**Kick-off memo: 2 inch camlock elbow coupling**

Tanker and depot customers connect delivery hoses to horizontal outlets. With a straight coupling the hose kinks just below the outlet. We need a cam and groove coupling with a 90 degree hose tail, so that the hose hangs straight down. We expect to sell 5,000 a year.

**It must fit**
- 2 inch adapters to A-A-59326, 63.0 mm in diameter. Take their groove as 52.5 mm across the root, with a radius of 11.1 mm centred 21 mm from the nose, until we have gauged real ones.
- The standard 66.7 x 50.8 x 6.35 mm gasket size that depots stock.
- Hose of 50.8 mm bore, held by band clamps.

**Duty**
- Water, diesel, petrol and oil, outdoors, from -15 to 80 °C. No steam or compressed gas.
- 7 bar working pressure. At 14 bar proof pressure nothing may yield.
- A full hose hangs from it, about 80 N.
- A clear passage of at least 35 mm throughout.

**Handling**
- One driver in gloves connects it without tools, with no more than 150 N at the end of each arm, whether the gasket is wet or dry.
- It must stay shut by itself. The driver must also be able to add a second lock that holds against a 40 N snag on an arm. That lock must stay with the coupling when it is not in use.

**Limits**
- Outlets sit in cabinets: with the arms shut, no part of the coupling may stand more than 145 mm from the coupling's mouth, measured along the outlet's axis.
- 650 g complete, without hose and clamps.
- Factory cost of 20 euros or less.

Processes and suppliers are open.

---

**What pulls the joint apart**

I size for 8.3 bar (120 psi), which leaves margin over 7 bar. Pressure acts to about the middle of the adapter's sealing ring, 57 mm across: 0.83 x 2,550 mm² = 2,120 N, or 1,060 N per cam. The squeezed gasket adds an estimated 1,200 N per cam when wet, and more when dry. The groove's flank is inclined, so the load along the contact line is 2,260 / 0.83 = 2,700 N per cam. At 14 bar it is about 3,600 N.

The hose has two loads. Pressure pulls it off its shank with 0.7 x 2,027 mm² = 1,400 N at 7 bar, and its hanging weight rocks the socket on the adapter.

**Getting round the corner inside 145 mm**

| Choice | Taken | Alternative | Why the alternative loses |
|---|---|---|---|
| Build | One cast elbow | Straight coupler, threaded elbow and hose tail | Two more joints to seal, which a swinging hose can unscrew; more pieces to pay for |
| Bend, on its centre line | 30 mm radius | Long-radius bend, 1.5 x 50.8 = 76 mm | 55.5 + 76 + 26.5 = 158 mm from the mouth |
| Arms | Either side of the bend's plane | In the bend's plane | A shut arm ends 99.6 mm above the mouth; the neck's underside is at 77.5 mm |
| Body metal | Aluminium | Stainless steel | Neck and shank alone, at the same wall: 629 mm² x 154 mm = 97 cm³, or 760 g |

The hose's axis lies 102 mm above the mouth, 78.5 mm above the pivots. The hose's weight therefore makes 80 x 0.0785 = 6.3 N m. This moment turns the elbow about the line through both pivots, so only the bore and gasket resist it. That is the price of putting the arms at the sides, and another reason for a tight bend.

The passage is 40 mm. It leaves 4.5 mm of wall in the neck, so a casting core that shifts by 1 mm still leaves 3.5 mm.

**Drawing the adapter in, then holding it**

The bore is 63.5 mm, which gives 0.5 mm of play. The gasket sits in a 66.8 mm groove behind a lip of 1.65 mm a side, against a flat seat 48 mm above the mouth.

Each arm turns on a pin 37.7 mm from the socket's axis and 23.5 mm above the mouth, close to the centre of the adapter's groove. Its lobe has a long ramp that draws the adapter in and a peak 10 mm from the pivot. The peak passes 12 degrees before the arm is shut, and the nose behind it then drops onto the groove's flank.

Locked, the adapter's nose stands 42.6 mm above the mouth. The free gasket's face is at 48 - 6.35 = 41.65 mm, so the squeeze is 0.95 mm. The gasket's push passes about 1.3 mm to the closing side of the pivot. Friction at the pin can shift it by only 0.3 x 3.2 = 1.0 mm, so the arm stays shut.

Open, the lobe must leave the bore, whose wall is 5.95 mm from the pivot. So I keep the hub's radius to 5.5 mm. The lobe is clear at 88 degrees, and a heel stops the arm at 106.

This also fixes the pin. At 6.5 mm it leaves 2.2 mm of hub around the arm's hole; an 8 mm pin would leave about 1.4 mm.

**A hand's force on a 75 mm arm**

Near the peak, friction dominates. At a coefficient of 0.3 the lobe also drags the adapter back, so I estimate 1,200 / (0.785 - 0.3 x 0.62) x 0.3 x (10 + 3.2) / 75 = 106 N at the arm's end with a wet gasket, still to be tested. A dry gasket is stiffer by about two thirds, and takes the estimate to about 176 N, over the limit of 150 N. A 60 mm arm would need 176 x 75 / 60 = 220 N.

The arm's neck, just above the hub, is 6.7 mm deep. A full push of 200 N bends it to about 200 x 62.5 / 70 = 180 MPa, against 205 at yield. A neck 5.7 mm deep would reach about 250.

A 32 mm split ring in each arm's tip gives a gloved finger 28 mm to pull on.

**The second lock**

A wire clip goes through both ears under the arm's heel. The arm can then move (0.23 + 0.5) / 6.6 = 0.11 rad, about 6 degrees, and so never gets back to the peak at 12. A 40 N snag puts 40 x 75 / 6.6 = 455 N on the 2 mm wire. Spread over the 11 mm heel, between ears 12.5 mm apart, this bends it to 455 x (12.5/4 - 11/8) / 0.785 = 1,010 MPa. Spring wire of this size yields above about 1,200. When idle, the clip hangs on the ring.

**Holding the hose**

Two barbs of 52.9 mm stretch the 50.8 mm hose. The plain 50 mm lands behind them are about 26 and 18 mm long and take the clamps. A small step down to the neck marks how far the hose goes on.

**Materials and processes at 5,000 a year**

| Piece | Count | Material | Process | What it asks of the shape |
|---|---|---|---|---|
| Body | 1 | Aluminium 357-T6 | Gravity die casting with a sand core; socket turned, ears drilled and reamed | 2 degrees of draft on ears and slots; a riser pad at the back |
| Cam arm | 2 | Cast stainless 304 | Investment casting, hole reamed, tumbled | Fillets between web and flange |
| Pivot pin | 2 | Stainless 17-4 PH, 1,000 MPa proof stress | Cut and ground from bar, knurl rolled, then aged | Chamfered ends, no head |
| Safety clip | 2 | Stainless spring wire 301 | Bent on a wire former | All bends in one plane, 3 mm inside radius |
| Gasket | 1 | Nitrile, 60 Shore A | Bought | The standard groove |
| Pull ring | 2 | Stainless spring wire | Bought | An eye for two turns of wire |

The curved passage cannot be drawn on metal cores. Sand cores suit gravity pouring but not high-pressure injection, whose trapped gas would also blister in the T6 treatment that the ears need. The die parts in the plane of the bend, so the ears, slots and ribs draw sideways. Mouth, bore, groove and seat are turned in one chucking, because the distance from seat to pivots sets the squeeze.

The cost aim settles three things: a gravity die-cast aluminium body, stock pull rings, and pins held by their own knurl instead of a head and circlip. Nitrile is chosen over EPDM, which swells in fuel and oil.

**Order of assembly**

1. Wash the body and inspect the seat for pores.
2. Fold the gasket, push it up the bore and let it spring into its groove.
3. Set each arm between its ears and drive its pin in, smooth end first.
4. Wind a ring through each eye and hang a clip on it.
5. Lock a test adapter in and try the clips; test samples with water.

**Check against the brief**

| Target | Verdict |
|---|---|
| Adapter, gasket and hose sizes | Met on nominal sizes; the adapter's groove still has to be gauged |
| 90 degree tail | Met |
| 145 mm from the mouth | Met: 128.5 mm, with the rings and clips hanging down |
| 650 g | Met as modelled: 595 g. The tethers and any longer arms must keep within the 55 g left, still to be checked |
| 35 mm passage | Met: 40 mm |
| 7 bar working | Strength of ears and pins met by calculation, wet or dry; sealing and the hose's hold on the barbs to be tested. At 8.3 bar a plain beam between the ears' centres gives the pins 393 MPa, or 532 with a dry gasket, against 1,000. The ears' roots reach 205 x 3,060 / 4,120 = 152 MPa dry, against about 240 |
| 14 bar without yielding | Ears and pins met by calculation; the whole coupling to be tested, wet and dry. A dry gasket pushes with 1,200 x 176 / 106 = 2,000 N per cam, so the ears' roots reach 205 x 3,790 / 4,120 = 188 MPa, against about 240. The same beam gives the pins 525 MPa, or 665 dry; with the load at the ears' inner edges it is 220. Cold-drawn 304, at 450, could yield, so the pins are 17-4 PH steel, aged to 1,000 MPa proof stress, which costs more |
| 80 N hanging hose | To be tested. Rocking may take about 0.4 mm of squeeze off one side, leaving 0.55 |
| 150 N per arm, wet or dry | Wet met by calculation, at an estimated 106 N; dry **missed**, at 176 N. It needs an arm of at least 75 x 176 / 150 = 88 mm, with neck and clip recalculated, or less squeeze; then it must be tested with a dry gasket |
| Stays shut | Met by calculation on the assumed groove; to be tested on real adapters with a swinging hose |
| 40 N snag; lock stays with it | Snag met by calculation: 1,010 MPa in the wire, against about 1,200. Lock **missed** while it is moved by hand: it can be dropped |
| Fluids, outdoors, -15 to 80 °C | To be tested with the bought gasket, and in salt spray for corrosion where the steel pins meet the aluminium |
| 20 euros | Not costed: it needs quotes for all pieces at 5,000 a year. Served by the three choices above, but the harder pins, the longer arms and the body's stronger alloy add to it, and so will the tethers |

**Weak spots**

- Lobes and gasket want a film of oil or water, and the instructions must say so.
- The ears' roots reach an estimated 165 MPa at 16.6 bar, twice the pressure I size for, and a dry gasket takes them to about 205. The usual A356-T6 yields at about 180, and ears that yield can let go of a hose full of petrol. So the body is cast in 357-T6, which has more magnesium and yields at about 240. The T6 temper and hard pins are essential.
- The lobes stand only 3.75 mm into the bore. Higher ones would over-squeeze the gasket at the top of the tolerances.
- The clip stops a snag, not a determined pull, and it can be dropped on its way from ring to ears. Each clip needs a tether to its arm, one more piece to buy. The clip is an open hairpin that a tether could slide off, so it also needs a closed eye. That eye has to be worked out, and so has a tether that reaches the ears but can't be caught under a lobe.
- The shank has no collar to stop the hose.

The model below still has loose clips and 75 mm arms. I won't release it until the clips are tethered and the arms shut on a dry gasket within 150 N.

design.py (build123d, millimetres) builds the pieces and their assembly, and ends with product, the parts list, where each made piece names the folder of its shop programs. Its other words: bodies: what moves as one, the first standing still; joins: how the copies of a body hold; joints: a tree, each at 0 in the pose drawn; holds_by: the pair that keeps a setting, or hand, or load; lifted: off the floor for this move; flexible: thin and springy; stops: copies that meet at the end of a range; order: each copy with the way it comes from, and how far; show: about six seconds of the product at work; slack: loose by nature, but captive; along: threaded on before the wire is fixed; yearly: how many are made in a year; spec: the ratings, loads, sizes and flows of such a product.

FILE: design.py
"""Cam and groove elbow, Type C, 90 degrees, 2 inch: a female cam socket and a barbed hose shank."""
from math import cos, radians, sin, tan

from build123d import *


# Coupling face: A-A-59326, 2 inch, for an adapter of 63.0, which is sold apart
# The adapter's groove is assumed to have a root of 52.5 and a radius of 11.1, centred 21 from its nose
BORE_D, LEAD_IN = 63.5, 1.2
PIVOT_X, PIVOT_Z = 37.7, 23.5
SEAT_Z = PIVOT_Z + 24.5  # the adapter squeezes the gasket by 1.15 at dead centre and by 0.95 when locked
GROOVE_D, GROOVE_W, GROOVE_CORNER = 66.8, 6.6, 0.5
GASKET_D, GASKET_BORE, GASKET_T, GASKET_EDGE = 66.7, 50.8, 6.35, 0.5

# Socket
MOUTH_R, MOUTH_H, MOUTH_EDGE = 38, 8.3, 0.6
WAIST_R, WAIST_Z0, WAIST_Z1 = 34.5, 10.2, 36.7
BAND_R, BAND_Z0, BAND_Z1 = 37.3, 39.5, 51.4
FOOT_R, FOOT_Z0, FOOT_Z1 = 26.2, 53, 55.5
RIB = [(22.2, 24), (22.2, 28.6), (20.6, 30.1), (14, 30.4)]  # section; the long flank draws with the die
RIB_EDGE = 0.6
FEED_Y, FEED_Z = MOUTH_R + 0.5, 26  # pad for the casting's riser, milled flat
FEED_W, FEED_L, FEED_DEPTH, FEED_FLARE = 14, 44, 6, 30
DRAFT, CAST_EDGE = 2, 1.5
LEAN = tan(radians(DRAFT))

# Neck and shank, for hose of 50.8 bore
TUBE_D, PASSAGE_D = 49, 40
THROAT_D, THROAT_H = 46, 8
SHANK_Z = 102
SHANK_END, SHANK_L, BEND_R = 120, 70, 30
BARB_D, SHANK_D = 53, 50
BARB_L, BARB_PITCH, BARB_BACK, BARB_EDGE = 10, 38, 1, 0.5

# Ears
EAR_Y, EAR_Z, EAR_ROOT = 15, 23, 29
EAR_TIP, EAR_TIP_H, EAR_SLOPE = 48.3, 11.4, 33
EAR_CORNER, EAR_EDGE, EAR_FILLET = 3, 0.6, 0.5
GUSSET_R, GUSSET_FILLET = 37, 5  # blends the ears' tops into the band
RECESS_X, RECESS_L, RECESS_H, RECESS_R, RECESS_DEPTH = 40.4, 10, 22, 5.5, 1.2
LOCK_X, LOCK_Z, LOCK_D = 45, 21.5, 3  # hole for the safety clip
SLOT_W, STOP_X = 11.8, 35  # the slot's flat floor takes the arm's toe and heel
SLOT, WINDOW = (-12.5, 15, 2.5), (-7, 10.4, 1.2)  # bottom and top from the pivot, and corner radius

# Cam arm, shut, about its pivot: x outward, z up
ARM_W, PAD_T, WEB_FILLET, ARM_HOLE = 11, 5.2, 2.5, 6.6
WEB_T, WEB_TAPER = 9.4, 2.3  # the web thins by this angle a side from the pivot's level to the tip
# The lobe's long ramp draws the adapter in; past its peak the nose drops into the groove, and the gasket holds it there
RAMP_R, RAMP_THROW, RAMP_ARC, PEAK_ANGLE, NOSE_R = 8.65, 1.35, 60, 39, 5.5
HEEL_X, HEEL_H = 10.3, 2.5  # meets the safety clip, or lies flat on the slot's floor when open
TOE_X, TOE_Z, TOE_W = STOP_X - PIVOT_X, 12.5, 1.5  # lies flat on the slot's floor when shut
BACK_X, WEB_X, TIP_X, FLANGE_T, ARM_EDGE = 10.3, 2.8, -1.2, 1.5, 0.5
ROOT, NOTCH = (8.4, 5.5), (1, 10.4)  # where back and web run into the hub
WEB_Z, NECK_Z, CRANK_Z, FLARE_Z, CHEEK_Z, KNEE_Z, TIP_SLOPE = 11.4, 13, 17, 58, 63.5, 68, 38
EYE_X, EYE_Z, EYE_D, PAD_D = 3.8, 64.7, 4.5, 9
HANDLE_CORNER, HUB_CORNER = 3, 0.8
SWING, DEAD_CENTRE = 106, 12  # degrees open; the lobes leave the bore at 88

# Pivot pin
PIN_HOLE, PIN_L, PIN_EDGE = 6.5, 30.5, 0.4
PIN_D = PIN_HOLE - 0.03
KNURL_D, KNURL_L, KNURL_LEAD, SINK_D = PIN_HOLE + 0.1, 8, 0.5, 7.2  # grips the rear ear, which is countersunk

# Pull ring and safety clip, on the wire's centre line
RING_WIRE, RING_R, RING_PITCH, RING_WRAP = 2, 15, 2.05, 600
CLIP_WIRE, CLIP_LEG, CLIP_R, CLIP_EDGE = 2, 41, 4, 0.4
# Each bend's angle, and the straight after it. Each waist snaps over an ear's tip; the last flank then presses on the far ear.
CLIP_BENDS = [(180, 1), (35, 5.7), (-44, 9.5), (26, 8.2), (-47, 5.5)]


def ear_block():
    """The two ears on +x before the slot parts them, drafted for a die that opens along x."""
    root_h = EAR_TIP_H / 2 + (EAR_TIP - EAR_ROOT) * tan(radians(EAR_SLOPE))
    cheek = Plane.XZ.rotated((0, 0, DRAFT))
    cheek.origin = (PIVOT_X, -EAR_Y, EAR_Z)
    with BuildPart() as ears:
        with BuildSketch(Plane.XZ) as outline:
            with Locations((0, EAR_Z)):
                Polygon((EAR_ROOT, -root_h), (EAR_TIP, -EAR_TIP_H / 2), (EAR_TIP, EAR_TIP_H / 2), (EAR_ROOT, root_h), align=None)
            fillet(outline.vertices().group_by(Axis.X)[-1], EAR_CORNER)
        extrude(amount=EAR_Y + 1, both=True)
        with Locations((0, 0, EAR_Z + root_h)):
            Cylinder(GUSSET_R, 2 * root_h, rotation=(0, 0, 180))
        with BuildSketch():
            side = [(x, EAR_Y - (x - PIVOT_X) * LEAN) for x in (EAR_ROOT, EAR_TIP + 1)]
            Polygon(*[(x, -y) for x, y in side], *side[::-1], align=None)
        extrude(amount=BAND_Z1 - CAST_EDGE, mode=Mode.INTERSECT)
        fillet(ears.edges().filter_by(GeomType.ELLIPSE).sort_by(SortBy.LENGTH)[-1], GUSSET_FILLET)
        cheeks = ears.faces().sort_by(Axis.Y)
        fillet([e for e in cheeks[0].edges() + cheeks[-1].edges() if e.center().X > PIVOT_X], EAR_EDGE)
        with BuildSketch(cheek) as recess:
            with Locations((RECESS_X - PIVOT_X, 0)):
                Polygon((0, 0), (RECESS_L, -RECESS_H / 2), (RECESS_L, RECESS_H / 2), align=None)
            fillet(recess.vertices().sort_by(Axis.X)[0], RECESS_R)
        hollow = extrude(amount=RECESS_DEPTH, both=True, mode=Mode.PRIVATE)
        add([hollow, hollow.mirror(Plane.XZ)], mode=Mode.SUBTRACT)
    return ears.part


def elbow(d, start, end):
    """A round bar that rises from z = start, turns through the bend and ends at y = -end."""
    with BuildPart() as bar:
        with BuildLine(Plane.YZ):
            FilletPolyline((0, start), (0, SHANK_Z), (-end, SHANK_Z), radius=BEND_R)
        with BuildSketch(Plane.XY.offset(start)):
            Circle(d / 2)
        sweep()
    return bar.part


def feed_pad():
    """The face at which the riser is cut off."""
    with BuildSketch(Plane.XZ.offset(-FEED_Y)) as pad:
        with Locations((0, FEED_Z)):
            SlotOverall(FEED_L, FEED_W, rotation=90)
    return pad.sketch


def body_outside():
    """All of the body that the die forms."""
    ears, neck = ear_block(), elbow(TUBE_D, FOOT_Z1, SHANK_END - SHANK_L)
    with BuildPart() as outside:
        with BuildSketch(Plane.XZ) as socket:
            Polygon((0, 0), (MOUTH_R, 0), (MOUTH_R, MOUTH_H), (WAIST_R, WAIST_Z0), (WAIST_R, WAIST_Z1), (BAND_R, BAND_Z0),
                    (BAND_R, BAND_Z1), (FOOT_R, FOOT_Z0), (TUBE_D / 2, FOOT_Z1), (0, FOOT_Z1), align=None)
            fillet(socket.vertices().filter_by_position(Axis.Y, 1, FOOT_Z1 - 1), CAST_EDGE)
        revolve(axis=Axis.Z)
        add(neck)

        # Shank with two barbs; the step at its end marks how far the hose goes on, and the tip's face leans back by the draft
        with BuildSketch(Plane((0, -SHANK_END, SHANK_Z))) as shank:
            land = SHANK_D / 2
            barb = [(BARB_D / 2, BARB_L), (land, BARB_L + BARB_BACK)]
            Polygon((0, 0), (PASSAGE_D / 2, 0), (land, (land - PASSAGE_D / 2) * LEAN), *barb,
                    (land, BARB_PITCH), *[(r, y + BARB_PITCH) for r, y in barb],
                    (land, SHANK_L - CAST_EDGE), (TUBE_D / 2, SHANK_L), (0, SHANK_L), align=None)
            fillet(shank.vertices().group_by(Axis.X)[-1], BARB_EDGE)
            fillet(shank.vertices().filter_by_position(Axis.X, land - 0.1, land + 0.1), CAST_EDGE)
        revolve(axis=Axis((0, 0, SHANK_Z), (0, 1, 0)))

        # Four ribs between the bands
        with BuildSketch(Plane.XY.offset(MOUTH_H - 1)) as ribs:
            Polygon(*RIB, align=None)
            fillet(ribs.vertices(), RIB_EDGE)
            mirror(about=Plane.XZ)
            mirror(about=Plane.YZ)
        extrude(amount=BAND_Z0 - MOUTH_H + 2)

        # The riser's pad joins both bands at the back, on the die's parting
        extrude(feed_pad(), amount=FEED_DEPTH, taper=-FEED_FLARE)

        # Ears, with a slot for the arm between each pair and a window for its cam
        with PolarLocations(0, 2):
            add(ears)
        fillet([e for e in outside.edges().filter_by(Axis.Z) if EAR_Y < abs(e.center().Y) < EAR_Y + 1], EAR_FILLET)
        for side in (1, -1):
            for (low, high, corner), way, depth in ((SLOT, 1, EAR_TIP - STOP_X + 1), (WINDOW, -1, STOP_X - EAR_ROOT)):
                with BuildSketch(Plane((side * STOP_X, 0, PIVOT_Z + (low + high) / 2), (0, 1, 0), (side * way, 0, 0))):
                    RectangleRounded(SLOT_W, high - low, corner)
                extrude(amount=depth, taper=-way * DRAFT, mode=Mode.SUBTRACT)
    return outside.part


def make_body():
    outside, passage = body_outside(), elbow(PASSAGE_D, SEAT_Z, SHANK_END + 1)
    with BuildPart() as body:
        add(outside)
        add(passage, mode=Mode.SUBTRACT)

        # Lead-in, bore, gasket groove, seat and throat
        with BuildSketch(Plane.XZ) as bore:
            Polygon((0, 0), (BORE_D / 2 + LEAD_IN, 0), (BORE_D / 2, LEAD_IN), (BORE_D / 2, SEAT_Z - GROOVE_W),
                    (GROOVE_D / 2, SEAT_Z - GROOVE_W), (GROOVE_D / 2, SEAT_Z), (THROAT_D / 2, SEAT_Z),
                    (PASSAGE_D / 2, SEAT_Z + THROAT_H), (0, SEAT_Z + THROAT_H), align=None)
            fillet(bore.vertices().group_by(Axis.X)[-1].sort_by(Axis.Y)[-1], GROOVE_CORNER)
        revolve(axis=Axis.Z, mode=Mode.SUBTRACT)
        chamfer(body.faces().sort_by(Axis.Z)[0].outer_wire().edges(), MOUTH_EDGE)

        # Pivot holes and clip holes
        with Locations(*[Plane((x, EAR_Y, PIVOT_Z), z_dir=(0, 1, 0)) for x in (PIVOT_X, -PIVOT_X)]):
            CounterSinkHole(PIN_HOLE / 2, SINK_D / 2, counter_sink_angle=90)
        with Locations(*[Plane((x, EAR_Y, LOCK_Z), z_dir=(0, 1, 0)) for x in (LOCK_X, -LOCK_X)]):
            Hole(LOCK_D / 2)
    return body.part


def arm_recess():
    """The hollow on one side of the handle, which leaves the web and the flange."""
    slope, clear_x = tan(radians(TIP_SLOPE)), TIP_X - 2 * WEB_FILLET
    wall_x, knee_z = BACK_X - FLANGE_T, KNEE_Z - FLANGE_T * tan(radians(45 - TIP_SLOPE / 2))
    with BuildPart() as recess:
        with BuildSketch(Plane.XZ.rotated((-WEB_TAPER, 0, 0)).offset(WEB_T / 2)) as outline:
            Polygon((0, WEB_Z), (wall_x, WEB_Z), (wall_x, knee_z), (clear_x, knee_z + (wall_x - clear_x) * slope),
                    (clear_x, CRANK_Z + 2), align=None)
            fillet(outline.vertices().group_by(Axis.X)[-1].sort_by(Axis.Y)[-1], WEB_FILLET + 0.5)
            fillet(outline.vertices().group_by(Axis.X)[-1].sort_by(Axis.Y)[0], CRANK_Z - WEB_Z + 1)
        extrude(amount=ARM_W / 2)
        fillet(recess.faces().sort_by(SortBy.AREA)[-2:].sort_by(Axis.Y)[-1].edges(), WEB_FILLET)
    return recess.part


def lobe():
    """Ramp, nose and hub in one smooth outline, about the pivot."""
    peak = 180 - PEAK_ANGLE
    with BuildSketch() as cam:
        with BuildLine():
            ramp = CenterArc(Vector(RAMP_THROW, 0).rotate(Axis.Z, peak), RAMP_R - NOSE_R, peak, RAMP_ARC)
            Polyline(ramp @ 1, (0, 0), ramp @ 0)
        make_face()
        offset(amount=NOSE_R)
    return cam.sketch


def make_cam_arm(hole=ARM_HOLE):
    recess, cam = arm_recess(), lobe()
    tip_z = KNEE_Z + (BACK_X - TIP_X) * tan(radians(TIP_SLOPE))
    heel = [(x, (TOE_X - x * cos(radians(SWING))) / sin(radians(SWING))) for x in (TOE_X, HEEL_X)]
    with BuildPart() as arm:
        with BuildSketch(Plane.XZ) as outline:
            Polygon(*heel, (HEEL_X, HEEL_H), ROOT, (BACK_X, CRANK_Z), (BACK_X, KNEE_Z),
                    (TIP_X, tip_z), (TIP_X, CHEEK_Z), (WEB_X, FLARE_Z), (WEB_X, NECK_Z), NOTCH,
                    (TOE_X + TOE_W, TOE_Z), (TOE_X, TOE_Z), align=None)
            fillet(outline.vertices().filter_by_position(Axis.Y, CRANK_Z - 1, KNEE_Z + 1), HANDLE_CORNER)
            add(cam)
            corners = outline.vertices().filter_by_position(Axis.X, TOE_X - 0.1, HEEL_X + 0.1)
            fillet([v for v in corners if -NOSE_R / 2 < v.Y < NECK_Z + 1 or v.Y > tip_z - 1], HUB_CORNER)
        extrude(amount=ARM_W / 2, both=True)
        fillet(arm.faces().filter_by(Axis.Y).edges(), ARM_EDGE)
        add(recess, mode=Mode.SUBTRACT)
        mirror(recess, about=Plane.XZ, mode=Mode.SUBTRACT)

        # Eye for the ring, in a low pad, and the pivot hole
        with Locations(Plane.XZ * Pos(EYE_X, EYE_Z)):
            Cylinder(PAD_D / 2, PAD_T)
            Hole(EYE_D / 2)
        with Locations(Plane.XZ):
            Hole(hole / 2)
    return arm.part


def make_pivot_pin():
    with BuildPart() as pin:
        with BuildSketch(Plane.XZ):  # the knurled end is drawn plain over its crests
            Polygon((0, 0), (KNURL_D / 2, 0), (KNURL_D / 2, KNURL_L), (PIN_D / 2, KNURL_L + KNURL_LEAD),
                    (PIN_D / 2, PIN_L), (0, PIN_L), align=None)
        revolve(axis=Axis.Z)
        rims = pin.edges().group_by(Axis.Z)
        chamfer(rims[0] + rims[-1], PIN_EDGE)
    return pin.part


def make_gasket():
    with BuildPart() as gasket:
        with BuildSketch():
            Circle(GASKET_D / 2)
            Circle(GASKET_BORE / 2, mode=Mode.SUBTRACT)
        extrude(amount=GASKET_T)
        fillet(gasket.edges().filter_by(GeomType.CIRCLE), GASKET_EDGE)
    return gasket.part


def make_pull_ring():
    with BuildPart() as ring:
        with BuildLine():
            coil = Helix(RING_PITCH, RING_PITCH * RING_WRAP / 360, RING_R)
        with BuildSketch(Plane(coil @ 0, z_dir=coil % 0)):
            Circle(RING_WIRE / 2)
        sweep(is_frenet=True)
    return ring.part


def make_safety_clip():
    """A hairpin about the centre of its loop, with the legs hanging down."""
    with BuildPart() as clip:
        with BuildLine(Plane.XZ):
            run = Line((CLIP_R, -CLIP_LEG), (CLIP_R, 0))
            for angle, straight in CLIP_BENDS:
                bend = JernArc(run @ 1, run % 1, CLIP_R, angle)
                run = Line(bend @ 1, bend @ 1 + (bend % 1) * straight)
        with BuildSketch(Plane((CLIP_R, 0, -CLIP_LEG))):
            Circle(CLIP_WIRE / 2)
        sweep()
        chamfer(clip.faces().filter_by(GeomType.PLANE).edges(), CLIP_EDGE)
    return clip.part


RING_POSES = [(10, 0, -3, 255), (-14, -15, 7, 318)]
CLIP_POSES = [(174, -2, 100), (78, 9.5, 62)]
CLIP_RISE = 0.4

PIVOTS = [Rot(Z=turn) * Pos(PIVOT_X, 0, PIVOT_Z) for turn in (0, 180)]
EYES = [pivot * Pos(EYE_X, 0, EYE_Z) for pivot in PIVOTS]
RINGS = [eye * Rot(Y=-lift) * Rot(Z=turn) * Rot(X=roll) * Pos(RING_R, 0, -RING_PITCH * run / 360) * Rot(Z=180 - run)
         for eye, (lift, turn, roll, run) in zip(EYES, RING_POSES)]
CLIPS = [Pos((ring * Rot(Z=run) * Pos(RING_R, 0, RING_PITCH * run / 360 + CLIP_RISE)).position) * Rot(Y=lean) * Rot(Z=turn)
         for ring, (run, lean, turn) in zip(RINGS, CLIP_POSES)]

if __name__ == "__main__":
    arm, pin, ring, clip = make_cam_arm(), make_pivot_pin(), make_pull_ring(), make_safety_clip()
    assembly = Compound(children=[
        Location() * make_body(),  # Body-1
        Location((0, 0, SEAT_Z - GASKET_T)) * make_gasket(),  # Gasket-1
        *[place * arm for place in PIVOTS],  # Cam arm
        *[Location((x, PIN_L / 2, PIVOT_Z), (90, 0, 0)) * pin for x in (PIVOT_X, -PIVOT_X)],  # Pivot pin
        *[place * ring for place in RINGS],  # Pull ring
        *[place * clip for place in CLIPS],  # Safety clip
    ])

RATED_BAR, HAND_N, CAM_N = 8.3, 200, 2700  # a hand's full push; each cam bears half of the pressure and of the gasket's push
SIDES = [(1, "right", 1), (2, "left", -1)]
product = {
    "name": "Cam and groove elbow, Type C, 2 inch",
    "yearly": 5000,
    "pieces": {
        # 357-T6: the casting is solution treated and aged before it is machined
        "Body": {"folder": "body", "material": "aluminium 357", "finish": "cast aluminium"},
        "Gasket": {"bought": "cam and groove gasket 2 inch, A-A-59326, 66.7 x 50.8 x 6.35, NBR 60 Shore A",
                   "material": "rubber NBR", "finish": "black rubber", "grams": 11},
        # CF8, the casting grade of 304
        "Cam arm": {"folder": "cam_arm", "material": "stainless steel 304", "finish": "stainless steel"},
        # Aged to a proof stress of 1,000 MPa or more
        "Pivot pin": {"folder": "pivot_pin", "material": "stainless steel 17-4 PH", "finish": "stainless steel"},
        "Pull ring": {"bought": "split ring 32, round wire 2, stainless", "material": "stainless spring steel 301",
                      "finish": "stainless steel", "grams": 4},
        "Safety clip": {"folder": "safety_clip", "material": "stainless spring steel 301", "finish": "stainless steel", "flexible": True},
    },
    "bodies": {
        "body": ["Body-1", "Gasket-1", "Pivot pin-1", "Pivot pin-2"],
        **{f"{side} arm": [f"Cam arm-{n}"] for n, side, _ in SIDES},
        **{f"{side} ring": [f"Pull ring-{n}"] for n, side, _ in SIDES},
        **{f"{side} clip": [f"Safety clip-{n}"] for n, side, _ in SIDES},
    },
    "joins": [[f"Pivot pin-{n}", "Body-1", "press"] for n in (1, 2)],  # by the knurl, in the rear ear
    "joints": [joint for n, side, way in SIDES for joint in (
        # Loose while empty; in use the adapter and gasket hold it past centre and the clip blocks its heel
        {"name": f"{side} cam", "type": "hinge", "on": "body", "moves": f"{side} arm", "at": PIVOTS[n - 1].position,
         "axis": [0, way, 0], "range": [0, SWING], "holds_by": "posed", "lifted": True},
        # The ring also wobbles and runs round in the eye, and drops when let go
        {"name": f"{side} pull", "type": "hinge", "on": f"{side} arm", "moves": f"{side} ring", "at": EYES[n - 1].position,
         "axis": [0, way, 0], "slack": True},
        # The clip also slides along the ring, and is pulled off it to go through the ears
        {"name": f"{side} dangle", "type": "ball", "on": f"{side} ring", "moves": f"{side} clip", "at": CLIPS[n - 1].position,
         "axis": [0, 0, 1], "slack": True},
    )],
    "stops": [{"joint": f"{side} cam", "at": at, "between": [f"Cam arm-{n}", "Body-1"]} for n, side, _ in SIDES for at in (0, SWING)],
    "order": [
        {"put": ["Body-1"]},
        {"put": ["Gasket-1"], "from": [0, 0, -1], "travel": 60},  # folded to pass the bore, then sprung into its groove
        *[{"put": [f"Cam arm-{n}"], "from": [way, 0, 0], "travel": 30} for n, _, way in SIDES],
        {"put": ["Pivot pin-1", "Pivot pin-2"], "from": [0, 1, 0], "travel": 45},
        *[{"put": [f"Pull ring-{n}"], "along": f"Cam arm-{n}"} for n in (1, 2)],  # sprung open and wound through the eye
        *[{"put": [f"Safety clip-{n}"], "from": [0, 0, 1], "travel": 50} for n in (1, 2)],  # the legs spring over the ring
    ],
    "show": [{"move": {"right cam": angle, "left cam": angle, "right pull": -angle, "left pull": -angle}, "seconds": seconds}
             for angle, seconds in ((DEAD_CENTRE, 1), (SWING, 2.2), (DEAD_CENTRE, 2.2), (0, 0.6))],
    "spec": {
        "size": [None, SHANK_END + FEED_Y, SHANK_Z + BARB_D / 2], "grams": 595,
        "flows": [{"of": "water", "bar": RATED_BAR, "in": [0, 0, SEAT_Z - GASKET_T / 2], "out": [0, 2 - SHANK_END, SHANK_Z], "bore": 39}],
        "loads": [{"in": "Body-1", "bar": RATED_BAR},
                  *[{"joint": f"{side} cam", "newtons": HAND_N} for _, side, _ in SIDES],
                  *[{"on": f"Cam arm-{n}", "newtons": CAM_N, "way": [way * 0.55, 0, -0.83], "at": [way * (BORE_D / 2 - 0.5), 0, PIVOT_Z + 7]}
                    for n, _, way in SIDES]],
    },
}
